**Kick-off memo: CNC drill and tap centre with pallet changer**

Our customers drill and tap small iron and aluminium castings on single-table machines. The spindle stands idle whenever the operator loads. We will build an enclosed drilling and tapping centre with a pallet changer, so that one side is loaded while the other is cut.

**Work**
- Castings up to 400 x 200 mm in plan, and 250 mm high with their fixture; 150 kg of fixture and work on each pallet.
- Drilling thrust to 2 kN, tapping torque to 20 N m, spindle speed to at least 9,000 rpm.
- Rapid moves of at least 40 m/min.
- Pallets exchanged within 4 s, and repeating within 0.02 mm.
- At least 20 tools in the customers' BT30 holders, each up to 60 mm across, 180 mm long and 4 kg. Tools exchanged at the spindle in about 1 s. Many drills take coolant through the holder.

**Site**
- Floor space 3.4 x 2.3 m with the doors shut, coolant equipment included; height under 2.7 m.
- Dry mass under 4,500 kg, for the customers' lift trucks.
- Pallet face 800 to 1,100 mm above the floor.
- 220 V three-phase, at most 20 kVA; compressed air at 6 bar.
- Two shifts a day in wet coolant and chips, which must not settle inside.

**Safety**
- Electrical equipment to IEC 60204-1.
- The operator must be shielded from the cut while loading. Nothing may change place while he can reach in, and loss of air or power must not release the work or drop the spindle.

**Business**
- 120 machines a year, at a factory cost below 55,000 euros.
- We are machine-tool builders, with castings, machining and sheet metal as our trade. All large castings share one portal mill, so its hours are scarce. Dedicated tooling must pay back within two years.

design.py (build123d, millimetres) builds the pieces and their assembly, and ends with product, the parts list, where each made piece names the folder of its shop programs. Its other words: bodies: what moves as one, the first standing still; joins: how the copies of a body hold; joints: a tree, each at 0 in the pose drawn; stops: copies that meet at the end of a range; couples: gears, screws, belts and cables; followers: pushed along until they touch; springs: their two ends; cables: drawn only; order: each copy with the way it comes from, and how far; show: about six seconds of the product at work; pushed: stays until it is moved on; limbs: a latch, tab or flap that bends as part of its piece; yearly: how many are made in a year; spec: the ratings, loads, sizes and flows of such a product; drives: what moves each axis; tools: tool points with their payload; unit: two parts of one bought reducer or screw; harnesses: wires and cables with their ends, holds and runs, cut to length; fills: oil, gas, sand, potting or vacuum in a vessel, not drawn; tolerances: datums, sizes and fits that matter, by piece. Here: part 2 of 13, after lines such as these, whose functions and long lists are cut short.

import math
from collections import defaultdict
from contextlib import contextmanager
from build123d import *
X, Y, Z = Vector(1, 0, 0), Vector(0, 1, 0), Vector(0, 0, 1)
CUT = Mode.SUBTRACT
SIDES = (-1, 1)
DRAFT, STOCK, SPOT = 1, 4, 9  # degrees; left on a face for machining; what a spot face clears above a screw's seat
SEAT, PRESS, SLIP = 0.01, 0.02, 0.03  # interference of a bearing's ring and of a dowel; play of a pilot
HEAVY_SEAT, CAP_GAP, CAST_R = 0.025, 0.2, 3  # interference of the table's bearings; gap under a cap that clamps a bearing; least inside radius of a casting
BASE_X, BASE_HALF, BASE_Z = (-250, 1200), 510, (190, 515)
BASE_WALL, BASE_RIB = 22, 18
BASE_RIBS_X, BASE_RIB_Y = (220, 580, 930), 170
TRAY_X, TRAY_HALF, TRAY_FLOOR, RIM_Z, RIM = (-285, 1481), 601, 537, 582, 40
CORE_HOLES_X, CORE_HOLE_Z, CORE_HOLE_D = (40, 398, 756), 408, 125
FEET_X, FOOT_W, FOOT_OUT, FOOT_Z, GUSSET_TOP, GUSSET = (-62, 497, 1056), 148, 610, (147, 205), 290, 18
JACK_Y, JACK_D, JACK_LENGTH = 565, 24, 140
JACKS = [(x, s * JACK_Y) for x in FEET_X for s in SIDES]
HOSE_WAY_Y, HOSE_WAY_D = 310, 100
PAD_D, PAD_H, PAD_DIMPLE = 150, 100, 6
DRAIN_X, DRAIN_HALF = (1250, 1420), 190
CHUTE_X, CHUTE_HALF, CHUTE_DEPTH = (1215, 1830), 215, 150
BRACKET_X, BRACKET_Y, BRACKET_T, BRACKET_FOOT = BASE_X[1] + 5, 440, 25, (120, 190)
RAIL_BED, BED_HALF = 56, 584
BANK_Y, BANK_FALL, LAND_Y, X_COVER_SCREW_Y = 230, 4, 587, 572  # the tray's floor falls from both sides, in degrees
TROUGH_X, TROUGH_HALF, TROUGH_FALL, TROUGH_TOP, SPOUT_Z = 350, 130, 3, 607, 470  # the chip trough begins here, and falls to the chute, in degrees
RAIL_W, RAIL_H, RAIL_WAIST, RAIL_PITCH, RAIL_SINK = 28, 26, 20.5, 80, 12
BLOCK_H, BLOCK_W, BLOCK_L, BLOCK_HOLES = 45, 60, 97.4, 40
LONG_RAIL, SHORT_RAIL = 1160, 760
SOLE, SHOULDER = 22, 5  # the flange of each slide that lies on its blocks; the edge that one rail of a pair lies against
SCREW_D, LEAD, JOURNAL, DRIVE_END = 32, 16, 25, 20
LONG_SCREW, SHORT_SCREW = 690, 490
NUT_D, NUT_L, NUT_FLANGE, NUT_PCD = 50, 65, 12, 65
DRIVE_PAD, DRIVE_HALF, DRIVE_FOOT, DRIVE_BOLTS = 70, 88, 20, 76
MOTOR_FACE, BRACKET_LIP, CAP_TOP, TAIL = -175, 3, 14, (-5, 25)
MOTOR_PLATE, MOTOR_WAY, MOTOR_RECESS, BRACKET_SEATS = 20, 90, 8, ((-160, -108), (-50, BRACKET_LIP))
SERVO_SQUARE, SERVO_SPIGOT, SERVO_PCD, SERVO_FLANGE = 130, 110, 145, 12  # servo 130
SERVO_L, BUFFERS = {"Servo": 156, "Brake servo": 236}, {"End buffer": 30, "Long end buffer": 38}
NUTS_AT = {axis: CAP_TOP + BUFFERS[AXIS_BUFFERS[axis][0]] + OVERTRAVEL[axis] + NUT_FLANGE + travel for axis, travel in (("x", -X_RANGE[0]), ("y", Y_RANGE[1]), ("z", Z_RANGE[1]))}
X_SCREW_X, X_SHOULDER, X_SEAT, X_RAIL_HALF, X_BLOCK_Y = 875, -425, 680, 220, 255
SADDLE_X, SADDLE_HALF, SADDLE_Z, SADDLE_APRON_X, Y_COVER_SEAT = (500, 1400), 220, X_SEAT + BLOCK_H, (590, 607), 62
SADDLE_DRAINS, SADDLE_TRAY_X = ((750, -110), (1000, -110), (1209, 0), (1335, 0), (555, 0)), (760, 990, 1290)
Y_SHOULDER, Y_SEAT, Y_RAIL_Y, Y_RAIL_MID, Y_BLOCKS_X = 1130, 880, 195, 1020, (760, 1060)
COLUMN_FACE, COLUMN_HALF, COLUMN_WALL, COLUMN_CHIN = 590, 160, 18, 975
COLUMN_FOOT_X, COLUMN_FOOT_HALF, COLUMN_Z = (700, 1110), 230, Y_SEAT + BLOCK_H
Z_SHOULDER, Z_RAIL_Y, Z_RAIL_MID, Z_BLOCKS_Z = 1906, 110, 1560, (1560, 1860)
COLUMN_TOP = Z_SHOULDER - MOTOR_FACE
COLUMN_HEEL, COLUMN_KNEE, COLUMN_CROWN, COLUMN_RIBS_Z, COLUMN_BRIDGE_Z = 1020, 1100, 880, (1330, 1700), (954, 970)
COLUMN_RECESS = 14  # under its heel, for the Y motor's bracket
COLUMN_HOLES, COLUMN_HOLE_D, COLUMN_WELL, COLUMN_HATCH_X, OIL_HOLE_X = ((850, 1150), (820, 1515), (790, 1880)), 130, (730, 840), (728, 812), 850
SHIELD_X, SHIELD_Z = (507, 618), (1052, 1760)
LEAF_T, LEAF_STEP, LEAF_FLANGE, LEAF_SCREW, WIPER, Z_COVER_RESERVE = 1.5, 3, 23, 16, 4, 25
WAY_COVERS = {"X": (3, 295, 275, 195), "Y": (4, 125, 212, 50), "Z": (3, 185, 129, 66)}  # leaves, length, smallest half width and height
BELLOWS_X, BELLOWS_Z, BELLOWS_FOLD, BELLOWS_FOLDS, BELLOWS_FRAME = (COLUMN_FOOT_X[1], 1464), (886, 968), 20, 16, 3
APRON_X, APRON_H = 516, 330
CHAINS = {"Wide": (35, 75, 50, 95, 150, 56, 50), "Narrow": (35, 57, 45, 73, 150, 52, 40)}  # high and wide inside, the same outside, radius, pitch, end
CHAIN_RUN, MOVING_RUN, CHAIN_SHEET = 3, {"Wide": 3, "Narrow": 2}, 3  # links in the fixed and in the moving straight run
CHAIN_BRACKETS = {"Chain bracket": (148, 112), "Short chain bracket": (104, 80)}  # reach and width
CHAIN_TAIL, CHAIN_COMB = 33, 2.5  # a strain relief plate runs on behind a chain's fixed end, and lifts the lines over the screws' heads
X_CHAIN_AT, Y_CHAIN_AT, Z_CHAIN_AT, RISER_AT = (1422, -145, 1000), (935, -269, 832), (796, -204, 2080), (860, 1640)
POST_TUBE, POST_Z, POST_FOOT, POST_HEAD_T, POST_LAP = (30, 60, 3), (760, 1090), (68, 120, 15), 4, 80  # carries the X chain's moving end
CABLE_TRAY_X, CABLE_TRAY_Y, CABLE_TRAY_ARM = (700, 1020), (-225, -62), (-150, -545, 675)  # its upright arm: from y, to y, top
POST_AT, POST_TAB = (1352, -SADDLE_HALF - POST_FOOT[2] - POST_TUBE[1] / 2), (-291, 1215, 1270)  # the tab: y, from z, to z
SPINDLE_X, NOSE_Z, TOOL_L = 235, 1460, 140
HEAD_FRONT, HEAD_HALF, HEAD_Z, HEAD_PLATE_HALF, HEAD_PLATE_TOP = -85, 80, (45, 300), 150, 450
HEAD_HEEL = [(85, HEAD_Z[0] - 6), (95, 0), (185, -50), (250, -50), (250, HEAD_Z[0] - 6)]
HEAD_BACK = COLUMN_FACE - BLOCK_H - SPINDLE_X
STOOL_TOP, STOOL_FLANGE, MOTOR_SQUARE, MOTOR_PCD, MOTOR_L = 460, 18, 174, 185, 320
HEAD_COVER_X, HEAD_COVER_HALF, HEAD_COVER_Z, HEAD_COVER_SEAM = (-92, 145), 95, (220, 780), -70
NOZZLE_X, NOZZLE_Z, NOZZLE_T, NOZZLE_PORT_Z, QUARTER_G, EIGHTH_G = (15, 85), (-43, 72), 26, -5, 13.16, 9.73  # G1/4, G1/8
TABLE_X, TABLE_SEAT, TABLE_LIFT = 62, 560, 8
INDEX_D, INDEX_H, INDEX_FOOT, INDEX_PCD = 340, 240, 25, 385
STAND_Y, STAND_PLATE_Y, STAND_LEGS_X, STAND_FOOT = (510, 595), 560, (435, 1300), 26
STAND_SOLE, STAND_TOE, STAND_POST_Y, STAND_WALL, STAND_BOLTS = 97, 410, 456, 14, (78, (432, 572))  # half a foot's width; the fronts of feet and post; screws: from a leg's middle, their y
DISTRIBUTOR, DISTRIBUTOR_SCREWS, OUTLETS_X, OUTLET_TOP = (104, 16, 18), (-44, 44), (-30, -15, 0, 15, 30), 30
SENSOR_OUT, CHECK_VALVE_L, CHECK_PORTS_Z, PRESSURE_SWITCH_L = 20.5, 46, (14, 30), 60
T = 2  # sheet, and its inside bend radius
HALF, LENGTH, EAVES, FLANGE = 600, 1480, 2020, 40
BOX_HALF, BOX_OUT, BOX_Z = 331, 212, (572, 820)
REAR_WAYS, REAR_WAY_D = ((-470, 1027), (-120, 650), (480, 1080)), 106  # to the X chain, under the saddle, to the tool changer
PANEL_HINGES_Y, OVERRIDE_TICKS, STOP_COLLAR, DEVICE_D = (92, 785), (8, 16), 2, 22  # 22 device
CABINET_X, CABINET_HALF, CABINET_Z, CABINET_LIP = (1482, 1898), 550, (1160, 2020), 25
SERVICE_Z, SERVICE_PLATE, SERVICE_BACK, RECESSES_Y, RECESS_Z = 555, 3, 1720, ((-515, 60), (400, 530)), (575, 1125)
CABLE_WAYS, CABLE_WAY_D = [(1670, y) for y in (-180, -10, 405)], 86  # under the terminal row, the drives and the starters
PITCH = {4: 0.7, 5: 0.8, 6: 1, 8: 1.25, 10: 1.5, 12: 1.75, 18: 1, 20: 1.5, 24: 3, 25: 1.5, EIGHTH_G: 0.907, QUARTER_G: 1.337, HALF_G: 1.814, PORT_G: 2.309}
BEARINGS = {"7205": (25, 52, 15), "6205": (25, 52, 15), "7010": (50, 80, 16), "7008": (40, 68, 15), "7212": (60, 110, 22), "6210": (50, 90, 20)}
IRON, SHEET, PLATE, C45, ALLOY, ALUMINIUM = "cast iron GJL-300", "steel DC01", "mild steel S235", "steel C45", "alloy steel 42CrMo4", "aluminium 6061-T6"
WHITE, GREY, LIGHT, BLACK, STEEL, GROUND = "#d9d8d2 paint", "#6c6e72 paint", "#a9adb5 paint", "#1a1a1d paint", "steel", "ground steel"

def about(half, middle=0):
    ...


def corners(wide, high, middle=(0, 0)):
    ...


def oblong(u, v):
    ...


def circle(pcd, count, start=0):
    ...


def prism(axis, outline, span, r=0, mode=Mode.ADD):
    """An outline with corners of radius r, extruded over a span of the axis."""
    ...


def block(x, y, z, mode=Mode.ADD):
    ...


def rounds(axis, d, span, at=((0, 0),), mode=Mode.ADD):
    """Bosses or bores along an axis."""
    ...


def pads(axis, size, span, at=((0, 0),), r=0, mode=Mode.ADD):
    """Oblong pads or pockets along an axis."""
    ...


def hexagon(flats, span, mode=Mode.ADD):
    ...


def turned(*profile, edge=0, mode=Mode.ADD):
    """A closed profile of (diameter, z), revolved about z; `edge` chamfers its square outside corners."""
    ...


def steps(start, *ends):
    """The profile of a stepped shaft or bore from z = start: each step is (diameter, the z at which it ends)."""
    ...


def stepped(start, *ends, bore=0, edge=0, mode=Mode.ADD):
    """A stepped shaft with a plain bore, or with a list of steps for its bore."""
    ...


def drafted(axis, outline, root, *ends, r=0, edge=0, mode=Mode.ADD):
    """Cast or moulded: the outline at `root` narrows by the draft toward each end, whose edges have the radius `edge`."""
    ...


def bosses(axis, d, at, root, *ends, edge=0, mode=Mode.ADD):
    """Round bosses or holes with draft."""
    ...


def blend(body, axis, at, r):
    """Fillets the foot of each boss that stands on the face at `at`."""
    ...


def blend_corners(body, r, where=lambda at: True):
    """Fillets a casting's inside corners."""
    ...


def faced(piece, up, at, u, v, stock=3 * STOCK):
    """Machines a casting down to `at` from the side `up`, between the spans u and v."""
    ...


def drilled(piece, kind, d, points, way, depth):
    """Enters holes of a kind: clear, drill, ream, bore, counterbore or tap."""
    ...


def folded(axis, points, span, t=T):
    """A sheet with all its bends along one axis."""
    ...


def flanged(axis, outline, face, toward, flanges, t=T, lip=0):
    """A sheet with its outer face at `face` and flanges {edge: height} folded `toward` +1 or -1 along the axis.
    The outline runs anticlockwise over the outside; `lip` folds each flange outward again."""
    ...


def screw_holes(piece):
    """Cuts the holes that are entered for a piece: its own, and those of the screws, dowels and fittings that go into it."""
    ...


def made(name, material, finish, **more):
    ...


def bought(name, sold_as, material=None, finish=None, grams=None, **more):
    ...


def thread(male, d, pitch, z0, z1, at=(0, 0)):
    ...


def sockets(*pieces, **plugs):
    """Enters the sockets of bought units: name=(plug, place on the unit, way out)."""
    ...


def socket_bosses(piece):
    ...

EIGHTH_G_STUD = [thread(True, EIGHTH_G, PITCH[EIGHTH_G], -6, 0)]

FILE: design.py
@bought("Tee fitting", "swivelling push-in run tee G1/8 for tube 8", "brass", "nickel", 26, threads=EIGHTH_G_STUD)
def make_tee_fitting():
    with BuildPart() as p:
        stepped(-6, (EIGHTH_G, 0), (13.5, 37))
        hexagon(14, (0, 5))
        rounds("X", 13, (0, 22), [(0, 15)])
        stepped(-6, (5, 23), (8, 37), mode=CUT)
        rounds("X", 8, (-3, 22), [(0, 15)], CUT)
    return p.part


@bought("Pilot check valve", "pilot-operated check valve G1/8, inlet and pilot push-in 8, gauge port G1/8", "brass", "nickel", 110, threads=EIGHTH_G_STUD)
def make_pilot_check_valve():
    """Keeps the table clamped if the air fails; the lift line's pressure opens it."""
    with BuildPart() as p:
        stepped(-6, (EIGHTH_G, 0))
        hexagon(19, (0, CHECK_VALVE_L))
        rounds("X", 13, (0, 22), [(0, z) for z in CHECK_PORTS_Z])
        rounds("Z", 5, (-6, CHECK_VALVE_L), mode=CUT)
        rounds("X", 8, (8, 22), [(0, z) for z in CHECK_PORTS_Z], CUT)
        screw_holes("Pilot check valve")
    return p.part


@bought("Pressure switch", "pressure switch G1/8, 1 to 10 bar, set to 4.5, 24 V, IP67, plug M12", "stainless steel", STEEL, 80, threads=EIGHTH_G_STUD)
def make_pressure_switch():
    with BuildPart() as p:
        stepped(-6, (EIGHTH_G, 0), (21, PRESSURE_SWITCH_L - 12), (12, PRESSURE_SWITCH_L))
        hexagon(22, (0, 10))
    return p.part


@bought("Purge restrictor", "orifice nipple G1/8 with push-in 4, orifice 0.7, 25 L/min at 6 bar", "brass", "brass", 14, threads=EIGHTH_G_STUD)
def make_purge_restrictor():
    with BuildPart() as p:
        stepped(-6, (EIGHTH_G, 0), (8, 14))
        hexagon(13, (0, 5))
        rounds("Z", 4, (-4, 14), mode=CUT)
        rounds("Z", 0.7, (-6, -4), mode=CUT)
    return p.part


@bought("Inductive sensor", "inductive distance sensor M18, 0 to 10 mm, two taught switch points, PNP 24 V, plug M12, with lock nut", "brass", "nickel", 63, threads=[thread(True, 18, 1, -46, 0)])
def make_inductive_sensor():  # sensor M18
    with BuildPart() as p:
        stepped(-65, (12, -54), (16, -46), (18, 0))
        hexagon(24, (-SENSOR_OUT, 4 - SENSOR_OUT))
    return p.part


@bought("Oil distributor", "metering distributor for slideway oil, through line 6, five outlets 4, 0.06 cm3 a stroke", "zinc", "zinc steel", 260)
def make_oil_distributor():
    with BuildPart() as p:
        pads("Z", DISTRIBUTOR[:2], (0, DISTRIBUTOR[2]), r=2)
        rounds("Z", 10, (DISTRIBUTOR[2], OUTLET_TOP), [(x, 0) for x in OUTLETS_X])
        rounds("Z", 4, (DISTRIBUTOR[2], OUTLET_TOP), [(x, 0) for x in OUTLETS_X], CUT)
        screw_holes("Oil distributor")
    return p.part


@bought("Panel nut", "ring nut M22 x 1.5", "brass", "nickel", 9, threads=[thread(False, DEVICE_D, 1.5, 0, 5)])
def make_panel_nut():
    with BuildPart() as p:
        hexagon(27, (0, 5))
        rounds("Z", DEVICE_D, (0, 5), mode=CUT)
    return p.part


GROMMETS = {"Wall grommet": (REAR_WAY_D, T, 65), "Floor grommet": (CABLE_WAY_D, SERVICE_PLATE, 42), "Box grommet": (30, T, 5)}  # hole, sheet, grams
BORES = {  # across, place
    "Wall grommet": [(20, -33, -14), (17, -9, -14), (15, 12, -14), (22, 34, -14), (19, -22, 16), (12, 0, 14), (8, 16, 14), (8, 28, 14), (6, 8, 32)],
    "Floor grommet": [*[(d, *at) for d, at in zip((21, 5, 17, 11, 16, 11, 13), circle(54, 7, 90))], (7, 0, 0)],
    "Box grommet": [(14.5, 0, 0)],
}
for name, (size, sheet, grams) in GROMMETS.items():
    bought(name, f"rubber membrane cable entry for a {size} mm hole, {sheet} mm panel, pierced to grip {len(BORES[name])} of its lines", "rubber NBR", "black rubber", grams, flexible=True)


def make_grommet(name):
    d, sheet, _ = GROMMETS[name]
    with BuildPart() as p:
        turned((0, -sheet - 3), (d - 1, -sheet - 3), (d + 2, -sheet - 1), (d + 2, -sheet), *steps(-sheet, (d, 0), (d + 5, 2)), (0, 2))
        for bore, *at in BORES[name]:
            rounds("Z", bore, (-sheet - 3, 2), [tuple(at)], CUT)
    return p.part


@bought("Earth stud", "earthing weld stud M6 x 16, flange 13", "steel", "copper", 4, threads=[thread(True, 6, 1, 1, 16)])
def make_earth_stud():
    with BuildPart() as p:
        stepped(0, (13, 1), (6, 16))
    return p.part


# ======== Base ========

def drive_seats(length):
    """Where motor bracket and tail bracket stand, along the screw."""
    return [*BRACKET_SEATS, (length + TAIL[0] - 4, length + TAIL[1] + 4)]


def base_feet():
    with BuildPart() as foot:
        block(about(FOOT_W / 2), (BASE_HALF - 35, FOOT_OUT), FOOT_Z)
        block(about(FOOT_W / 2), (BASE_HALF - BASE_WALL, BASE_HALF + 10), (FOOT_Z[1], GUSSET_TOP))
        for s in SIDES:
            prism("X", [(BASE_HALF + 10, FOOT_Z[1]), (FOOT_OUT, FOOT_Z[1]), (BASE_HALF + 10, GUSSET_TOP)], (s * FOOT_W / 2, s * (FOOT_W / 2 - GUSSET)))
    return [Pos(x, 0) * Rot(0, 0, turn) * foot.part for x in FEET_X for turn in (0, 180)]


def trough_floor(under=0):
    """The outline across y of all that lies above the chip trough's floor, or above a plane so far under it."""
    ends = (TROUGH_X - 40, TRAY_X[1])
    return [(x, TRAY_FLOOR - under - (x - TROUGH_X) * math.tan(math.radians(TROUGH_FALL))) for x in ends] + [(x, X_SEAT) for x in ends[::-1]]


def base_form():
    """The outside of the casting, without its feet. It parts under the tray."""
    parting, rim = BASE_Z[1], RIM_Z + STOCK
    with BuildPart() as p:
        drafted("Z", oblong(TRAY_X, about(TRAY_HALF)), parting, rim, r=8)
        drafted("Z", oblong(BASE_X, about(BASE_HALF)), parting, BASE_Z[0], r=32, edge=25)
        blend(p, "Z", parting, 8)
        for y in about(BRACKET_Y):  # pads of the cabinet's brackets
            drafted("Z", oblong((BASE_X[1] - 35, BRACKET_X + 8), about(BRACKET_FOOT[0] / 2 + 6, y)), parting, parting - BRACKET_FOOT[1] - 15, r=8)
        drafted("Z", oblong((TRAY_X[0] + RIM, TRAY_X[1] - RIM), about(TRAY_HALF - RIM)), rim, TRAY_FLOOR, r=30, edge=10, mode=CUT)  # coolant tray
        bosses("Z", INDEX_PCD + 45, [(TABLE_X, 0)], TRAY_FLOOR, TABLE_SEAT + STOCK)  # seat of the indexer
        blend(p, "Z", TRAY_FLOOR, 8)
        bosses("Z", INDEX_PCD - 65, [(TABLE_X, 0)], TABLE_SEAT + STOCK, TRAY_FLOOR, edge=8, mode=CUT)
        drafted("Z", oblong(about(INDEX_PCD / 2 + 50, TABLE_X), about(28)), TABLE_SEAT + STOCK, TRAY_FLOOR, r=10, edge=6, mode=CUT)  # drains it
        for x, top in zip(about(X_RAIL_HALF, X_SCREW_X), (X_SEAT + SHOULDER, X_SEAT)):  # rail beds
            drafted("Z", oblong(about(RAIL_BED / 2, x), about(BED_HALF)), TRAY_FLOOR, top + STOCK, r=8)
        for near, far in drive_seats(LONG_SCREW):
            drafted("Z", oblong(about(DRIVE_HALF + 6, X_SCREW_X), (X_SHOULDER + near, X_SHOULDER + far)), TRAY_FLOOR, X_SEAT - DRIVE_PAD + STOCK, r=8)
        for x in STAND_LEGS_X:  # pads of the tool changer
            drafted("Z", oblong(about(STAND_SOLE + 5, x), (STAND_TOE - 5, TRAY_HALF - 10)), TRAY_FLOOR, rim, r=10)
        drafted("Z", oblong(DRAIN_X, about(DRAIN_HALF)), TRAY_FLOOR, parting, r=30, mode=CUT)
        blend_corners(p, CAST_R)
        toe, wall = BANK_Y - 50, TRAY_HALF - RIM
        bank = [*[(y, TRAY_FLOOR + (y - BANK_Y) * math.tan(math.radians(BANK_FALL))) for y in (toe, wall)], (wall, RIM_Z), (wall + 15, RIM_Z), (wall + 15, parting + 5), (toe, parting + 5)]
        for s in SIDES:  # banks shed the chips toward the trough
            prism("X", [(s * y, z) for y, z in bank], (TRAY_X[0] + RIM / 2, TRAY_X[1] - RIM / 2), 5)
        shoulder = [(TROUGH_HALF - 20, TRAY_FLOOR - 16), (BANK_Y + 10, TRAY_FLOOR + 2)]
        with BuildPart(mode=CUT):  # the funnel into the chip trough
            prism("X", shoulder + [(-y, z) for y, z in shoulder[::-1]], (TROUGH_X - 5, X_SCREW_X - X_RAIL_HALF - RAIL_BED / 2 - 5))
            prism("Y", trough_floor(), about(TRAY_HALF), mode=Mode.INTERSECT)
        drafted("Z", oblong((BASE_X[1] - 35, DRAIN_X[0] - 2), about(TROUGH_HALF + BASE_RIB)), parting, SPOUT_Z, r=8, edge=6)  # its spout over the chute
    return p.part


def base_cores():
    """The cells between the ribs, joined through the core holes and standing on their prints, and the chip trough, which runs under the rail beds."""
    walls_x = [BASE_X[0] + BASE_WALL - BASE_RIB / 2, *BASE_RIBS_X, BASE_X[1] - BASE_WALL + BASE_RIB / 2]
    side = BASE_HALF - BASE_WALL + BASE_RIB / 2
    walls_y = [-side, -BASE_RIB_Y, BASE_RIB_Y, side]
    floor, half = BASE_Z[0] + BASE_WALL, BASE_RIB / 2
    with BuildPart() as cores:
        for x0, x1 in zip(walls_x, walls_x[1:]):
            for y0, y1 in zip(walls_y, walls_y[1:]):
                drafted("Z", oblong((x0 + half, x1 - half), (y0 + half, y1 - half)), CORE_HOLE_Z - 70, floor, BASE_Z[1], r=24, edge=10)
                drafted("Z", corners(170, 220, ((x0 + x1) / 2, (y0 + y1) / 2)), floor, BASE_Z[0] - 60, r=50)
        rounds("Y", CORE_HOLE_D, about(BASE_HALF + 5), [(x, CORE_HOLE_Z) for x in CORE_HOLES_X])
        rounds("X", HOSE_WAY_D, (0, BASE_X[1] + 5), [(y, CORE_HOLE_Z) for y in about(HOSE_WAY_Y)])
        with BuildPart(mode=CUT) as keel:
            prism("Y", trough_floor(BASE_WALL), about(TROUGH_HALF + BASE_RIB))
            fillet(keel.edges().sort_by(SortBy.LENGTH)[-2:], 15)
        with BuildPart():
            drafted("Z", oblong((X_SCREW_X - X_RAIL_HALF - 85, DRAIN_X[0] + 50), about(TROUGH_HALF)), BASE_Z[1], SPOUT_Z, TROUGH_TOP, r=20, edge=12)
            with BuildPart(mode=Mode.INTERSECT) as gutter:
                prism("Y", trough_floor(), about(TROUGH_HALF + 2))
                fillet(gutter.edges().sort_by(SortBy.LENGTH)[-2:], 15)
    return cores.part


def rail_seats(piece, up, seat, along, rails, half):
    """Machines the seats of two rails; the first one's outer side lies against a shoulder. `along` spans u or v, and the other is None."""
    rise = SHOULDER if up[0] == "+" else -SHOULDER
    outer, inner = (rails[0] + s * math.copysign(1, rails[0] - rails[1]) for s in (RAIL_W / 2, -half))
    for at, span in ((seat + rise, about(half, rails[0])), (seat, sorted((outer, inner))), (seat, about(half, rails[1]))):
        faced(piece, up, at, *(given or span for given in along))


@made("Base", IRON, GREY, threads=[thread(False, JACK_D, PITCH[JACK_D], *FOOT_Z, at) for at in JACKS])
def make_base():
    beds, ends = about(X_RAIL_HALF, X_SCREW_X), about(TRAY_HALF + 1)
    with BuildPart() as p:
        add([base_form(), *base_feet()])
        add(base_cores(), mode=CUT)
        rail_seats("Base", "+Z", X_SEAT, (None, ends), beds, RAIL_BED)
        faced("Base", "+Z", X_SEAT - DRIVE_PAD, about(DRIVE_HALF + 10, X_SCREW_X), ends)
        for span in ((TRAY_X[0] - 1, beds[0] - RAIL_BED / 2 - 6), (beds[1] + RAIL_BED / 2 + 6, TRAY_X[1] + 1)):  # the guards stand here
            faced("Base", "+Z", RIM_Z, span, ends)
        for s in SIDES:  # a side box's floor laps onto this land, and drains into the tray by two spillways
            faced("Base", "+Z", BOX_Z[0], about(BOX_HALF + 12, X_SCREW_X), sorted((s * LAND_Y, s * ends[1])), 20)
            for x in about((X_RAIL_HALF - RAIL_BED / 2 + DRIVE_HALF + 6) / 2, X_SCREW_X):
                faced("Base", "+Z", BOX_Z[0], about(40, x), sorted((s * (TRAY_HALF - RIM - 2), s * ends[1])), 20)
        faced("Base", "+Z", TABLE_SEAT, about(INDEX_PCD / 2 + 30, TABLE_X), about(INDEX_PCD / 2 + 30))
        for y in about(BRACKET_Y):
            faced("Base", "+X", BRACKET_X, about(BRACKET_FOOT[0] / 2 + 10, y), (BASE_Z[1] - BRACKET_FOOT[1] - 20, BASE_Z[1] - 3))
        drilled("Base", "tap", JACK_D, [(*at, FOOT_Z[0]) for at in JACKS], Z, FOOT_Z[1] - FOOT_Z[0])
        screw_holes("Base")
    return p.part

def levelling_pad_form():
    with BuildPart() as p:
        turned((0, 65), (30, 65), (100, 10), (102, 0), (PAD_D, 0), (PAD_D - 1, 25), (70, PAD_H), (0, PAD_H))  # hollow underneath
        fillet(p.edges().filter_by(GeomType.CIRCLE).sort_by(SortBy.RADIUS)[0], 8)
    return p.part


@made("Levelling pad", "cast iron", "#3a3532 paint")
def make_levelling_pad():
    with BuildPart() as p:
        add(levelling_pad_form())
        drilled("Levelling pad", "counterbore", JACK_D + 1, [(0, 0, PAD_H - PAD_DIMPLE)], Z, PAD_DIMPLE)  # takes the jack screw's tip
        screw_holes("Levelling pad")
    return p.part


@bought("Jack screw", "square head levelling screw DIN 479 M24 x 140", "steel", "blackened steel", 560, threads=[thread(True, JACK_D, 3, 0, JACK_LENGTH)])
def make_jack_screw():
    with BuildPart() as p:
        stepped(0, (JACK_D, JACK_LENGTH))
        pads("Z", (24, 24), (JACK_LENGTH, JACK_LENGTH + 22), r=4)
    return p.part


@made("Cabinet bracket", PLATE, GREY)
def make_cabinet_bracket():
    root, tip, under = BRACKET_X + BRACKET_T, CABINET_X[1] - 18, BASE_Z[1] - 5
    with BuildPart() as p:
        prism("Y", [(root, 330), (tip, 525), (tip, SERVICE_Z), (CABINET_X[0], SERVICE_Z), (CABINET_X[0], under), (root, under)], about(BRACKET_T / 2), 4)
        screw_holes("Cabinet bracket")
    return p.part


@made("Bracket foot", PLATE, GREY)
def make_bracket_foot():
    with BuildPart() as p:
        pads("Z", BRACKET_FOOT, (0, BRACKET_T), r=10)
        screw_holes("Bracket foot")
    return p.part


@made("Chip chute", SHEET, GREY)
def make_chip_chute():
    side = [(CHUTE_HALF, -CHUTE_DEPTH), (CHUTE_HALF, -T / 2), (CHUTE_HALF + 30, -T / 2)]
    with BuildPart() as p:
        folded("X", [(-y, z) for y, z in side[::-1]] + side, CHUTE_X)
        screw_holes("Chip chute")
    return p.part


@made("Chute ramp", SHEET, GREY)
def make_chute_ramp():
    with BuildPart() as p:
        folded("Y", [(CHUTE_X[0] + 5, -6), (CHUTE_X[0] + 5, -60), (CHUTE_X[1] - 5, 5 - CHUTE_DEPTH)], about(CHUTE_HALF - T / 2))
        prism("X", oblong(about(TROUGH_HALF + BASE_RIB + 3), (SPOUT_Z - BASE_Z[1] - 3, 10)), about(10, CHUTE_X[0]), 5, CUT)  # passes the base's spout
    return p.part


# ======== Guides and feed drives ========

GUIDE = "profile rail and carriage 30, standard, 38.7 kN, rail cut to length"
BALL_SCREW = "ball screw and preloaded nut 32 x 16, ground C3, ends machined to order"
SERVO = "AC servo motor 130 flange, 1.5 kW, 220 V, 7.16 N m, 4000 rpm top, absolute encoder"
BRAKE_SERVO = "AC servo motor 130 flange, 3 kW, 220 V, 14.3 N m, 4000 rpm top, absolute encoder, brake 16 N m"
for servo, plug in (("Servo", "M17 4"), ("Brake servo", "M23 6")):
    sockets(f"{servo} case", power=(plug, (SERVO_SQUARE / 2, -18, 45 - SERVO_L[servo]), X), encoder=("M12 8", (SERVO_SQUARE / 2, 16, 45 - SERVO_L[servo]), X))


def rail_section(play=0):
    w, waist, h = RAIL_W / 2 + play, RAIL_WAIST / 2 + play, RAIL_H
    side = [(w, 0), (w, 0.45 * h), (waist, 0.58 * h), (waist, 0.68 * h), (w, 0.8 * h), (w, 0.95 * h + play), (w - 0.05 * h, h + play)]
    return side + [(-y, z) for y, z in side[::-1]]


@bought("Long rail", GUIDE, "bearing steel", GROUND, 5190)
@bought("Short rail", GUIDE, "bearing steel", GROUND, 3400)
def make_rail(name, length):
    with BuildPart() as p:
        prism("X", rail_section(), about(length / 2))
        screw_holes(name)
    return p.part


@bought("Guide block", GUIDE, "bearing steel", GROUND, 880)
def make_guide_block():
    with BuildPart() as p:
        block(about(35), about(BLOCK_W / 2), (6, BLOCK_H))
        block(about(BLOCK_L / 2), about(BLOCK_W / 2 - 1), (6, BLOCK_H - 2))  # end caps with wipers
        prism("X", rail_section(0.1), about(BLOCK_L / 2), mode=CUT)
        screw_holes("Guide block")
    return p.part


@bought("Long ball screw", BALL_SCREW, "bearing steel", "bright steel", 4400, threads=[thread(True, JOURNAL, 1.5, -65, -47)])
@bought("Short ball screw", BALL_SCREW, "bearing steel", "bright steel", 3250, threads=[thread(True, JOURNAL, 1.5, -65, -47)])
def make_ball_screw(length):
    with BuildPart() as p:
        stepped(-95, (DRIVE_END, -65), (JOURNAL, -47), (JOURNAL + SEAT, 0), (SCREW_D, length), (JOURNAL + SEAT, length + 20))  # screw end 25
    return p.part


@bought("Ball nut", BALL_SCREW, "bearing steel", "grey steel", 830)
def make_ball_nut():
    with BuildPart() as p:
        stepped(-NUT_FLANGE, (80, 0), (NUT_D, NUT_L), bore=SCREW_D + 0.1)  # ball nut 32
        pads("Z", (80, 62), (-NUT_FLANGE, NUT_L), mode=Mode.INTERSECT)
        screw_holes("Ball nut")
    return p.part


def nut_housing_form():
    side = [(35, -39), (45, -29), (45, 12), (62, 12), (62, BLOCK_H + STOCK)]
    with BuildPart() as p:
        drafted("Z", side + [(-x, y) for x, y in side[::-1]], NUT_L, 1 - STOCK, r=4)
    return p.part


@made("Nut housing", "cast iron", LIGHT)
def make_nut_housing():
    with BuildPart() as p:
        add(nut_housing_form())
        faced("Nut housing", "+Y", BLOCK_H, about(63), (-STOCK, NUT_L + 1))
        faced("Nut housing", "-Z", 0, about(63), about(BLOCK_H + 1))
        turned((0, 0), (NUT_D + 1.6, 0), (NUT_D + SLIP, 0.8), (NUT_D + SLIP, NUT_L), (0, NUT_L), mode=CUT)  # nut housing 32
        screw_holes("Nut housing")
    return p.part


THRUST_WALL = -2 * BEARINGS["7205"][2] - 9


def motor_bracket_form():
    half, sole, ends = SERVO_SQUARE / 2, 1 - DRIVE_PAD - STOCK, (MOTOR_FACE - 5, BRACKET_LIP + 5)
    with BuildPart() as p:
        drafted("Y", oblong(about(half), ends), sole, half, r=8)
        drafted("Y", oblong(about(2 * half), (MOTOR_FACE + MOTOR_PLATE, THRUST_WALL)), half, -5, r=12, edge=8, mode=CUT)  # a spanner reaches lock nut and coupling
        drafted("Y", oblong(about(50), (MOTOR_FACE + MOTOR_PLATE, THRUST_WALL)), half, DRIVE_FOOT - DRIVE_PAD, r=10, edge=5, mode=CUT)
        prism("Z", [(-half, 10), (-30, 42), (30, 42), (half, 10), (half, half), (-half, half)], (THRUST_WALL - 5, ends[1]), mode=CUT)
        drafted("Y", oblong(about(DRIVE_HALF), ends), sole, DRIVE_FOOT - DRIVE_PAD + 2, r=8)
        blend_corners(p, CAST_R, lambda at: abs(at.X) < 50 and MOTOR_FACE < at.Z < 0)
    return p.part


@made("Motor bracket", "cast iron", LIGHT)
def make_motor_bracket():
    seat, width = BEARINGS["7205"][1] - SEAT, BEARINGS["7205"][2]
    with BuildPart() as p:
        add(motor_bracket_form())
        faced("Motor bracket", "-Y", -DRIVE_PAD, about(DRIVE_HALF + 1), (MOTOR_FACE - 6, BRACKET_LIP + 6))
        faced("Motor bracket", "-Z", MOTOR_FACE, about(DRIVE_HALF + 1), about(DRIVE_PAD + 1))
        faced("Motor bracket", "+Z", BRACKET_LIP, about(DRIVE_HALF + 1), (-DRIVE_PAD - 1, 43))
        stepped(MOTOR_FACE, (SERVO_SPIGOT + SLIP, MOTOR_FACE + MOTOR_RECESS), (MOTOR_WAY, MOTOR_FACE + MOTOR_PLATE + 6), mode=CUT)  # servo 130 input
        turned((0, THRUST_WALL - 4), *steps(THRUST_WALL - 4, (45, -2 * width), (seat, BRACKET_LIP - 0.8)), (seat + 1.6, BRACKET_LIP), (0, BRACKET_LIP), mode=CUT)  # housing seat 7205
        drilled("Motor bracket", "drill", 10, [(0, -DRIVE_PAD, -80)], Y, DRIVE_FOOT + 2)  # drains the pocket
        screw_holes("Motor bracket")
    return p.part


@made("Bearing cap", C45, "blackened steel")
def make_bearing_cap():
    """Its spigot clamps the outer rings of the thrust pair, and its flange stays clear of the bracket."""
    with BuildPart() as p:
        stepped(0, (BEARINGS["7205"][1] - 0.1, BRACKET_LIP + CAP_GAP), (80, CAP_TOP), bore=[(45, 3), (SCREW_D + 1, CAP_TOP)], edge=0.5)
        screw_holes("Bearing cap")
    return p.part


@made("Screw spacer", C45, GROUND)
def make_screw_spacer():
    """Its collar runs close in the bracket's bore, as a gap seal for the thrust pair."""
    with BuildPart() as p:
        stepped(0, (33, 11), (44.5, 19), (33, 20), bore=JOURNAL + 0.05, edge=0.4)
    return p.part


def tail_bracket_form():
    side = [(DRIVE_HALF, -DRIVE_PAD - STOCK), (DRIVE_HALF, DRIVE_FOOT - DRIVE_PAD + 3), (45, DRIVE_FOOT - DRIVE_PAD + 3), (38, 38)]
    with BuildPart() as p:
        drafted("Z", side + [(-x, y) for x, y in side[::-1]], TAIL[1], TAIL[0], r=5)
    return p.part


@made("Tail bracket", "cast iron", LIGHT)
def make_tail_bracket():
    seat = BEARINGS["6205"][1] + SEAT  # housing seat 6205: the outer ring floats
    with BuildPart() as p:
        add(tail_bracket_form())
        faced("Tail bracket", "-Y", -DRIVE_PAD, about(DRIVE_HALF + 1), (TAIL[0] - 1, TAIL[1] + 1))
        turned((0, TAIL[0]), *steps(TAIL[0], (36, -1), (seat, TAIL[1] - 1)), (seat + 2, TAIL[1]), (0, TAIL[1]), mode=CUT)
        screw_holes("Tail bracket")
    return p.part


for name, length in BUFFERS.items():
    bought(name, f"polyurethane ring buffer 50 x 34 x {length}, 90 Shore A", "rubber PU", "black rubber", round(1.27 * length))


def make_end_buffer(name):
    with BuildPart() as p:
        stepped(0, (50, BUFFERS[name]), bore=34)
    return p.part


@bought("Feed coupling", "bellows coupling 60 N m, 66 x 83, clamp hubs, bores 22 and 20", "aluminium", "aluminium", 562)
@bought("Z coupling", "bellows coupling 60 N m, 66 x 83, clamp hubs, bores 24 and 20", "aluminium", "aluminium", 562)
@bought("Spindle coupling", "bellows coupling 150 N m, 81 x 95, balanced, clamp hubs, bores 35 and 28", "aluminium", "aluminium", 1100)
def make_coupling(d, length, lower, upper):
    hub = 0.37 * length
    with BuildPart() as p:
        stepped(0, (d, hub), (d - 8, length - hub), (d, length))
        stepped(0, (lower, hub), (d - 14, length - hub), (upper, length), mode=CUT)
    return p.part


@bought("Servo case", SERVO, "aluminium and steel", "black paint", 6060)
@bought("Brake servo case", BRAKE_SERVO, "aluminium and steel", "black paint", 12100)
def make_servo_case(name, length, shaft):
    with BuildPart() as p:
        pads("Z", (SERVO_SQUARE, SERVO_SQUARE), (27 - length, 0), r=8)
        pads("Z", (40, 40), (-length, -SERVO_FLANGE), corners(SERVO_SQUARE - 6, SERVO_SQUARE - 6), 9, CUT)  # room for the screws
        pads("Z", (84, 84), (-length, 27 - length), r=10)  # encoder
        rounds("Z", SERVO_SPIGOT, (0, 6))
        socket_bosses(name)
        rounds("Z", shaft + 0.2, (-100, 6), mode=CUT)
        screw_holes(name)
    return p.part


@bought("Servo shaft", SERVO, C45, STEEL, 460)
@bought("Brake servo shaft", BRAKE_SERVO, C45, STEEL, 580)
def make_servo_shaft(d, length):
    with BuildPart() as p:
        stepped(-99, (d, length))
        chamfer(p.edges().sort_by(Axis.Z)[-1], 1)
    return p.part


for axis, (leaves, length, half, height) in WAY_COVERS.items():
    for leaf in range(leaves):
        bought(f"{axis} way cover box {'abcd'[leaf]}", f"telescopic way cover {2 * half} x {height}, {leaves} boxes with wipers and scissor linkage", PLATE, STEEL,
               round(0.00785 * LEAF_T * length * 2 * (half + height + 2 * leaf * LEAF_STEP)))


def make_way_cover_box(axis, leaf):
    """The smallest box stands on the bed by two feet, and has an end plate where it faces the cut; the largest is screwed to the slide by a flange."""
    leaves, length, half, height = WAY_COVERS[axis]
    half, height, hem = half + leaf * LEAF_STEP, height + leaf * LEAF_STEP, 6 if leaf else 0
    with BuildPart() as p:
        block((0, length), about(half), (hem, height))
        if leaf == 0:
            block((0, Y_COVER_SEAT if axis == "Y" else length), about(half + LEAF_FLANGE), (0, LEAF_T))
        if leaf == leaves - 1:
            block((length - LEAF_T, length), about(half), (height, height + LEAF_FLANGE))
        else:
            block((length - WIPER, length), about(half + LEAF_STEP - LEAF_T - 0.1), (6, height + LEAF_STEP - LEAF_T - 0.1))  # guides the next box
        end = WIPER if leaf else 0 if axis == "X" else LEAF_T
        block((end, length), about(half - LEAF_T), (0, height - LEAF_T), CUT)
        if leaf:
            block((0, WIPER), about(half - LEAF_STEP + 0.1), (0, height - LEAF_STEP + 0.1), CUT)
        screw_holes(f"{axis} way cover box {'abcd'[leaf]}")
    return p.part


@bought("Y bellows", "pleated rubber way bellows 460 x 82, 16 folds, 75 to 480 long, with end frames", "rubber NBR", "black rubber", 1400)
def make_y_bellows():
    """Covers rails, motor bracket and servo behind the column."""
    (start, end), (hem, top), half, cuff = BELLOWS_X, BELLOWS_Z, COLUMN_FOOT_HALF, BELLOWS_FRAME + 4
    pitch = (end - start - 2 * cuff) / (2 * BELLOWS_FOLDS)
    valley = BELLOWS_FOLD - 1.5
    creases = [(start, valley), *[(start + cuff + k * pitch, 0 if k % 2 else valley) for k in range(2 * BELLOWS_FOLDS + 1)], (end, valley)]
    with BuildPart() as p:
        for span in ((start, start + BELLOWS_FRAME), (end - BELLOWS_FRAME, end)):
            block(span, about(half), BELLOWS_Z)
        for inset, mode in ((0, Mode.ADD), (BELLOWS_FOLD - valley, CUT)):
            with BuildPart(mode=mode):
                prism("Y", [(start, hem), *[(x, top - deep - inset) for x, deep in creases], (end, hem)], about(half))
                prism("Z", [(x, s * (half - deep - inset)) for s in SIDES for x, deep in creases[::s]], BELLOWS_Z, mode=Mode.INTERSECT)
        screw_holes("Y bellows")
    return p.part


@made("Bellows bracket", SHEET, LIGHT)
def make_bellows_bracket():
    seat, back = Y_SEAT - DRIVE_PAD + CHAIN_SHEET / 2, BELLOWS_X[1] + CHAIN_SHEET / 2
    with BuildPart() as p:
        folded("Y", [(SADDLE_X[1] - 24, seat), (back, seat), (back, BELLOWS_Z[1])], about(COLUMN_FOOT_HALF), CHAIN_SHEET)
        for s in SIDES:
            block((0, SADDLE_X[1] + 4), (s * (DRIVE_HALF - 1), s * COLUMN_FOOT_HALF), about(CHAIN_SHEET, seat), CUT)
        prism("X", oblong(about(DRIVE_HALF), (0, BELLOWS_Z[1] - BELLOWS_FOLD)), about(20, back), 4, CUT)  # passes the Y servo
        screw_holes("Bellows bracket")
    return p.part


@made("Head apron", SHEET, LIGHT)
def make_head_apron():
    """Rides on the head, and shields the Z rails and screw above it."""
    foot = NOSE_Z + HEAD_PLATE_TOP
    with BuildPart() as p:
        flanged("X", oblong(about(HEAD_PLATE_HALF), (foot, foot + APRON_H)), APRON_X, 1, {0: 28, 1: FLANGE, 3: FLANGE})
        block((APRON_X, APRON_X + 8), about(8), (foot, foot + 18), CUT)  # passes the oil line
        screw_holes("Head apron")
    return p.part


@bought("Wide drag chain", "drag chain 35 x 75 inside, R 150, 14 links, end brackets and strain relief plate", "PA6-GF30", "black plastic", 1330)
@bought("Narrow drag chain", "drag chain 35 x 57 inside, R 150, 14 links, end brackets and strain relief plate", "PA6-GF30", "black plastic", 870)
def make_drag_chain(size):
    """Its fixed end lies on z = 0, its loop points to +x, and its moving end is above."""
    high_inside, wide_inside, high, wide, r, pitch, end = CHAINS[size]
    run, middle = CHAIN_RUN * pitch, high / 2 + r
    with BuildPart() as p:
        for h, w, mode in ((high, wide, Mode.ADD), (high_inside, wide_inside, CUT)):
            with BuildSketch(Plane.XZ) as loop:
                with Locations((run, middle)):
                    for radius, how in ((r + h / 2, Mode.ADD), (r - h / 2, CUT)):
                        Circle(radius, mode=how)
                        Rectangle(run + end, 2 * radius, align=(Align.MAX, Align.CENTER), mode=how)
            extrude(loop.sketch, w / 2, both=True, mode=mode)
        pads("Z", (pitch / 2, wide_inside), (0, 2 * middle), [(pitch * (k + 0.5), 0) for k in range(CHAIN_RUN)], mode=CUT)  # links
        tail = run - MOVING_RUN[size] * pitch
        block((-2 * end, tail - end), about(wide), (middle, 2 * middle), CUT)
        for x, z in ((0, middle - r - high_inside / 2), (tail, middle + r + high_inside / 2)):  # the end brackets are open
            block((x - end, x), about(wide_inside / 2), (z, middle), CUT)
        block((-end, run + r / 2), about(wide_inside / 2), (middle + r / 2, 2 * middle), CUT)
        block((-end - CHAIN_TAIL, -end), about(wide / 2), (0, (high - high_inside) / 2 + CHAIN_COMB))  # strain relief plate
        screw_holes(f"{size} drag chain")
    return p.part


@made("Short chain bracket", SHEET, LIGHT)
@made("Chain bracket", SHEET, LIGHT)
def make_chain_bracket(name):
    reach, wide = CHAIN_BRACKETS[name]
    with BuildPart() as p:
        folded("Y", [(40, CHAIN_SHEET / 2), (CHAIN_SHEET / 2, CHAIN_SHEET / 2), (CHAIN_SHEET / 2, reach)], about(wide / 2), CHAIN_SHEET)
        screw_holes(name)
    return p.part


@made("Wall chain tray", SHEET, LIGHT)
def make_wall_chain_tray():
    (x, y, z), wall = X_CHAIN_AT, LENGTH - 2 * T - CHAIN_SHEET / 2
    with BuildPart() as p:
        folded("Y", [(x - 50, z - CHAIN_SHEET / 2), (wall, z - CHAIN_SHEET / 2), (wall, z - 40)], (y - CHAINS["Wide"][6] - CHAIN_TAIL, y + 380), CHAIN_SHEET)
        screw_holes("Wall chain tray")
    return p.part


@made("Saddle chain tray", SHEET, LIGHT)
def make_saddle_chain_tray():
    (x, y, z), wall = Y_CHAIN_AT, -SADDLE_HALF - CHAIN_SHEET / 2
    with BuildPart() as p:
        folded("X", [(y - 40, z - CHAIN_SHEET / 2), (wall, z - CHAIN_SHEET / 2), (wall, z + 40)], (x - 200, SADDLE_TRAY_X[2] + 22), CHAIN_SHEET)
        screw_holes("Saddle chain tray")
    return p.part


@made("Cable tray", SHEET, LIGHT)
def make_cable_tray():
    """Under the saddle: it keeps the table's lines at the edge of the chip trough, and its arm leads the X servo's cables along the rail bed."""
    (front, back), (near, far), (root, tip, top), t = CABLE_TRAY_X, CABLE_TRAY_Y, CABLE_TRAY_ARM, CHAIN_SHEET
    with BuildPart() as p:
        folded("Y", [(front, TRAY_FLOOR + t / 2), (back + t / 2, TRAY_FLOOR + t / 2), (back + t / 2, top)], (near, root), t)
        prism("Z", oblong((front, back - 2 * t), (root, far)), (TRAY_FLOOR, TRAY_FLOOR + t))
        prism("X", [(tip, top - 50), (near, TRAY_FLOOR + 25), (near, top), (tip, top)], (back, back + t))
        screw_holes("Cable tray")
    return p.part


@made("Chain post", PLATE, LIGHT)
def make_chain_post():
    deep, wide, wall = POST_TUBE
    with BuildPart() as p:
        pads("Z", (deep, wide), POST_Z, [POST_AT], 2 * wall)
        pads("Z", (deep - 2 * wall, wide - 2 * wall), POST_Z, [POST_AT], wall, CUT)
    return p.part


@made("Chain post foot", PLATE, LIGHT)
def make_chain_post_foot():
    with BuildPart() as p:
        pads("Z", POST_FOOT[:2], (0, POST_FOOT[2]), r=6)
        screw_holes("Chain post foot")
    return p.part


@made("Chain post head", PLATE, LIGHT)
def make_chain_post_head():
    """Laps onto the post, and reaches over the chain's moving end. The lines are tied to its top, then to its tab, and pass under that to the post."""
    (x, y, z), (_, _, high, _, r, _, end), (tab, low, upper), relief = X_CHAIN_AT, CHAINS["Wide"], POST_TAB, 2.5 * POST_HEAD_T
    top, web, foot = z + 2 * r + high + 1 + POST_HEAD_T, POST_AT[0] + POST_TUBE[0] / 2, POST_Z[1] - POST_LAP
    near, spine, far = POST_AT[1] - POST_TUBE[1] / 2 - 29, y - end - CHAIN_TAIL - relief, y + relief
    outline = [(near, foot), (far, foot), (far, top), (spine, top), (spine, upper), (tab, upper), (tab, low), (spine, low), (spine, POST_Z[1]), (near, POST_Z[1])]
    with BuildPart() as p:
        flanged("X", outline, web, 1, dict.fromkeys((2, 5), x + 45 - web), POST_HEAD_T)
        screw_holes("Chain post head")
    return p.part


# ======== Saddle and column ========

SADDLE_RIBS = sorted([about(11, X_SCREW_X), *[(Y_SHOULDER - far, Y_SHOULDER - near) for near, far in drive_seats(SHORT_SCREW)]])
SADDLE_SIDE_PADS = (about(155, X_SCREW_X), (SADDLE_TRAY_X[2] - 25, POST_AT[0] + POST_FOOT[0] / 2))


def saddle_form():
    """An open, ribbed box that parts at its underside."""
    parting, floor, ribs, top, inside = SADDLE_Z + 5, SADDLE_Z + SOLE + 2, Y_SEAT - DRIVE_PAD + STOCK, Y_SEAT + SHOULDER + 3, Y_RAIL_Y - 22
    walls = [SADDLE_X[0] + 21, *[x for rib in SADDLE_RIBS for x in rib], SADDLE_X[1] - 21]
    with BuildPart() as p:
        drafted("Z", oblong(SADDLE_X, about(SADDLE_HALF - 1)), parting, top, r=12)
        drafted("Z", oblong((SADDLE_X[0], SADDLE_X[0] + Y_COVER_SEAT), about(SADDLE_HALF + 18)), parting, top, r=12)  # seats of the Y way cover
        for span in SADDLE_SIDE_PADS:  # seats of the X way covers and the chain tray
            drafted("Z", oblong(span, about(SADDLE_HALF + 6)), parting, top, r=8)
        for x in about(X_RAIL_HALF, X_SCREW_X):  # ears on the X blocks
            drafted("Z", oblong(about(41, x), about(X_BLOCK_Y + 41)), parting, floor, r=10)
            for s in SIDES:
                drafted("Z", corners(76, 76, (x, s * X_BLOCK_Y)), parting, SADDLE_Z - STOCK, r=8)
            drafted("Z", oblong(about(9, x), about(X_BLOCK_Y + 36)), floor, floor + 22, r=8, edge=6)
        drafted("Z", corners(130, NUT_L + 6, (X_SCREW_X, X_SHOULDER + NUTS_AT["x"] + NUT_L / 2)), parting, SADDLE_Z - STOCK, r=8)  # pad of the X nut's housing
        drafted("Z", oblong(SADDLE_APRON_X, about(SADDLE_HALF - 1)), parting, RIM_Z + 10, r=6, edge=3)  # apron between the X way covers
        drafted("Z", oblong((walls[0] - 2, walls[-1] + 2), about(inside + 2)), top, ribs, r=20, mode=CUT)
        drafted("Z", oblong(about(60, SADDLE_X[1]), about(DRIVE_HALF + 30)), top, ribs, r=20, edge=10, mode=CUT)  # the Y motor lies here
        for span in zip(walls[::2], walls[1::2]):
            drafted("Z", oblong(span, about(inside)), ribs, floor, r=20, edge=8, mode=CUT)
        blend_corners(p, CAST_R, lambda at: at.Z < ribs - 10 and at.X > SADDLE_APRON_X[1] + 3)
        bosses("Z", 36, SADDLE_DRAINS, floor, parting, mode=CUT)
    return p.part


@made("Saddle", IRON, LIGHT)
def make_saddle():
    ends, rails_from = (SADDLE_X[0] - 1, SADDLE_X[1] + 1), Y_RAIL_MID - SHORT_RAIL / 2 + 5
    with BuildPart() as p:
        add(saddle_form())
        faced("Saddle", "-Z", SADDLE_Z, about(X_RAIL_HALF + 42, X_SCREW_X), about(X_BLOCK_Y + 42))
        rail_seats("Saddle", "+Z", Y_SEAT, (ends, None), about(Y_RAIL_Y), 90)
        faced("Saddle", "+Z", Y_SEAT, (ends[0], rails_from), about(SADDLE_HALF + 30))
        faced("Saddle", "+Z", Y_SEAT - DRIVE_PAD, (SADDLE_RIBS[0][0] - 25, SADDLE_RIBS[-1][1] + 25), about(Y_RAIL_Y - 35))
        faced("Saddle", "+Z", Y_SEAT - DRIVE_PAD, about(30, SADDLE_X[1]), about(DRIVE_HALF))
        for span in SADDLE_SIDE_PADS:
            for up, y in zip(("-Y", "+Y"), about(SADDLE_HALF)):
                faced("Saddle", up, y, (span[0] - 1, span[1] + 1), (SADDLE_Z, Y_SEAT + 10))
        drilled("Saddle", "tap", 12, [(sum(rib) / 2, y, Y_SEAT - DRIVE_PAD) for rib in SADDLE_RIBS[::3] for y in about(130)], -Z, 24)  # for lifting eyes
        screw_holes("Saddle")
    return p.part


def column_form():
    """Parts along its middle, and is moulded lying on its side."""
    toe, tail, front, sole, floor, top = COLUMN_FOOT_X[0] - 8, COLUMN_FOOT_X[1] + 8, COLUMN_FACE - SHOULDER - 6, COLUMN_Z - 8, COLUMN_Z + SOLE + 8, COLUMN_TOP + 7
    with BuildPart() as p:
        drafted("Y", [(toe, floor - 15), (tail, floor - 15), (tail, floor), (COLUMN_HEEL, COLUMN_KNEE), (COLUMN_CROWN, top), (front, top), (front, COLUMN_CHIN), (toe, COLUMN_CHIN)],
                0, *about(COLUMN_HALF))
        fillet([e for e in p.edges() if abs(e.center().Y) > COLUMN_HALF - 1 and e.center().X > COLUMN_CROWN and e.center().Z > floor], 8)
        drafted("Y", oblong((front, toe + 8), (COLUMN_CHIN, SHIELD_Z[0])), 0, *about(COLUMN_HALF + 20))
        drafted("Y", [(toe, sole), (826, sole), (838, COLUMN_Z + 2), (994, COLUMN_Z + 2), (1006, sole), (tail, sole), (tail, floor), (toe + 32, floor), (toe + 32, COLUMN_CHIN + 4), (toe, COLUMN_CHIN + 4)],
                0, *about(COLUMN_FOOT_HALF))  # the foot, with a lip for the Y way cover
        blend_corners(p, CAST_R, lambda at: at.X > toe + 20)
    return p.part

def column_cores():
    """Three rooms between ring ribs, with their prints in the sling holes; the channel of the Z screw; the tunnel that passes the Y motor."""
    wall, channel, floor = COLUMN_WALL, COLUMN_FACE + DRIVE_PAD, COLUMN_Z + SOLE + 2
    front, toe = channel + 26, COLUMN_FOOT_X[0] + wall

    def back(z):
        return COLUMN_HEEL - wall + (z - COLUMN_KNEE) * (COLUMN_CROWN - COLUMN_HEEL) / (COLUMN_TOP - COLUMN_KNEE), z

    low, high = (about(6, z) for z in COLUMN_RIBS_Z)
    rooms = [[(toe, floor), (COLUMN_HEEL - COLUMN_RECESS - wall, floor), back(COLUMN_KNEE), back(low[0]), (front, low[0]), (front, COLUMN_CHIN + wall), (toe, COLUMN_CHIN + wall)]]
    rooms += [[(front, z0), back(z0), back(z1), (front, z1)] for z0, z1 in ((low[1], high[0]), (high[1], COLUMN_TOP - wall))]
    tail, bracket = [Z_SHOULDER - z for z in drive_seats(SHORT_SCREW)[-1]], Z_SHOULDER - BRACKET_LIP
    bed = [(channel + 5, COLUMN_CHIN + 60), (channel + 5, tail[1] - 9), (channel - 3, tail[1]), (channel - 3, tail[0]), (channel + 5, tail[0] + 9),
           (channel + 5, bracket - 9), (channel - 3, bracket), (channel - 3, COLUMN_TOP + 60)]
    with BuildPart() as cores:
        for room in rooms:
            drafted("Y", room, 0, *about(COLUMN_HALF - wall), r=12, edge=8)
        prism("Z", oblong(COLUMN_WELL, about(85)), (COLUMN_KNEE, COLUMN_TOP + 10), 30)
        bosses("Y", COLUMN_HOLE_D + 5, COLUMN_HOLES, 0, *about(COLUMN_HALF + 50))
        drafted("Y", oblong(COLUMN_HATCH_X, (floor, floor + 70)), 0, *about(COLUMN_HALF + 40), r=12)  # a key reaches the Y nut's screws
        drafted("Y", [*bed, (COLUMN_FACE - 70, COLUMN_TOP + 60), (COLUMN_FACE - 70, bed[0][1])], 0, *about(DRIVE_HALF + 4))
        drafted("Y", oblong((COLUMN_HEEL, COLUMN_FOOT_X[1] + 60), (COLUMN_BRIDGE_Z[1], COLUMN_KNEE - 12)), 0, *about(COLUMN_HALF - wall), r=12, edge=6)
        drafted("Y", oblong((COLUMN_HEEL - COLUMN_RECESS, COLUMN_FOOT_X[1] + 60), (COLUMN_Z - 50, COLUMN_BRIDGE_Z[0])), 0, *about(DRIVE_HALF + 4), r=12, edge=6)
    return cores.part


@made("Column", IRON, LIGHT)
def make_column():
    wide, shoulder_from, top = about(COLUMN_FOOT_HALF + 1), Z_RAIL_MID - SHORT_RAIL / 2 + 40, COLUMN_TOP + 10
    with BuildPart() as p:
        add(column_form())
        add(column_cores(), mode=CUT)
        faced("Column", "-Z", COLUMN_Z, (COLUMN_FOOT_X[0] - 10, COLUMN_FOOT_X[1] + 1), wide)
        faced("Column", "+Z", COLUMN_TOP, (COLUMN_FACE - 15, COLUMN_CROWN + 10), wide)
        faced("Column", "-X", COLUMN_FACE - SHOULDER, wide, (COLUMN_CHIN - 1, top))
        faced("Column", "-X", COLUMN_FACE, (wide[0], Z_RAIL_Y + RAIL_W / 2), (COLUMN_CHIN - 1, top))
        faced("Column", "-X", COLUMN_FACE, wide, (COLUMN_CHIN - 1, shoulder_from))
        faced("Column", "-X", COLUMN_FOOT_X[0], wide, (COLUMN_Z - 1, COLUMN_CHIN - 2))
        faced("Column", "+X", COLUMN_FOOT_X[1], wide, (COLUMN_Z - 10, COLUMN_CHIN))  # seat of the bellows
        for near, far in ((MOTOR_FACE - 10, BRACKET_LIP), drive_seats(SHORT_SCREW)[-1]):
            faced("Column", "-X", COLUMN_FACE + DRIVE_PAD, about(DRIVE_HALF + 2), (Z_SHOULDER - far - 8, Z_SHOULDER - near + 8))
        block(COLUMN_HATCH_X, wide, (COLUMN_Z + SOLE, COLUMN_Z + SOLE + 20), CUT)  # seat of the Y nut's screws
        drilled("Column", "drill", 16, [(OIL_HOLE_X, y, COLUMN_Z) for y in about(Y_RAIL_Y)], Z, SOLE + 10)  # passes the oil lines
        screw_holes("Column")
    return p.part


@made("Column shield", SHEET, LIGHT)
def make_column_shield():
    with BuildPart() as p:
        folded("Z", [(SHIELD_X[1], T / 2), (SHIELD_X[0] + T / 2, T / 2), (SHIELD_X[0] + T / 2, -18)], about((SHIELD_Z[1] - SHIELD_Z[0]) / 2))
        screw_holes("Column shield")
    return p.part


# ======== Head and spindle, about the spindle's nose ========

SPINDLE_MOTOR = "AC spindle motor 5.6 kW, 220 V, 26 N m, 10000 rpm, hollow shaft, encoder, oil-cooled stator jacket for 4 L/min"
UNCLAMP = "tandem tool unclamp air cylinder 100 x 8, double acting, hollow rod, 8 kN at 6 bar, two reed switches on one M12 socket"
SOCKET_HOOD = MOTOR_SQUARE / 2 + 102, 215  # of the motor's terminal box: its reach and underside
sockets("Spindle motor case", power=("M40 4", (SOCKET_HOOD[0] - 26, 20, SOCKET_HOOD[1]), -Z), encoder=("M12 8", (SOCKET_HOOD[0] - 26, -28, SOCKET_HOOD[1]), -Z))
sockets("Unclamp cylinder", switches=("M12 4", (41, 41, 55), X + Y))


def head_form():
    """Parts along its middle."""
    plate, back, under, top, bevel = HEAD_BACK - SOLE - 5, HEAD_BACK + 6, HEAD_Z[0] - 6, HEAD_PLATE_TOP + 6, 18
    with BuildPart() as p:
        drafted("Y", [(HEAD_FRONT, under), *HEAD_HEEL, (plate + 10, under), (plate + 10, HEAD_PLATE_TOP - 5), (116, HEAD_Z[1] + 5), (HEAD_FRONT, HEAD_Z[1] + 5)], 0, *about(HEAD_HALF))
        for s in SIDES:
            prism("Z", [(HEAD_FRONT, s * (HEAD_HALF - bevel)), (HEAD_FRONT + bevel, s * HEAD_HALF), (HEAD_FRONT, s * HEAD_HALF)], (0, top), mode=CUT)
        drafted("Y", [(plate, under), (back, under), (back, 145), (HEAD_BACK - 2, 155), (HEAD_BACK - 2, 295), (back, 305), (back, top), (plate, top)], 0, *about(HEAD_PLATE_HALF))
        for s in SIDES:  # seats of the cover
            drafted("Y", corners(190, 24, (40, HEAD_COVER_Z[0] + 14)), s * HEAD_HALF, s * (HEAD_COVER_HALF - T), r=6, edge=2)
        blend_corners(p, CAST_R)
    return p.part
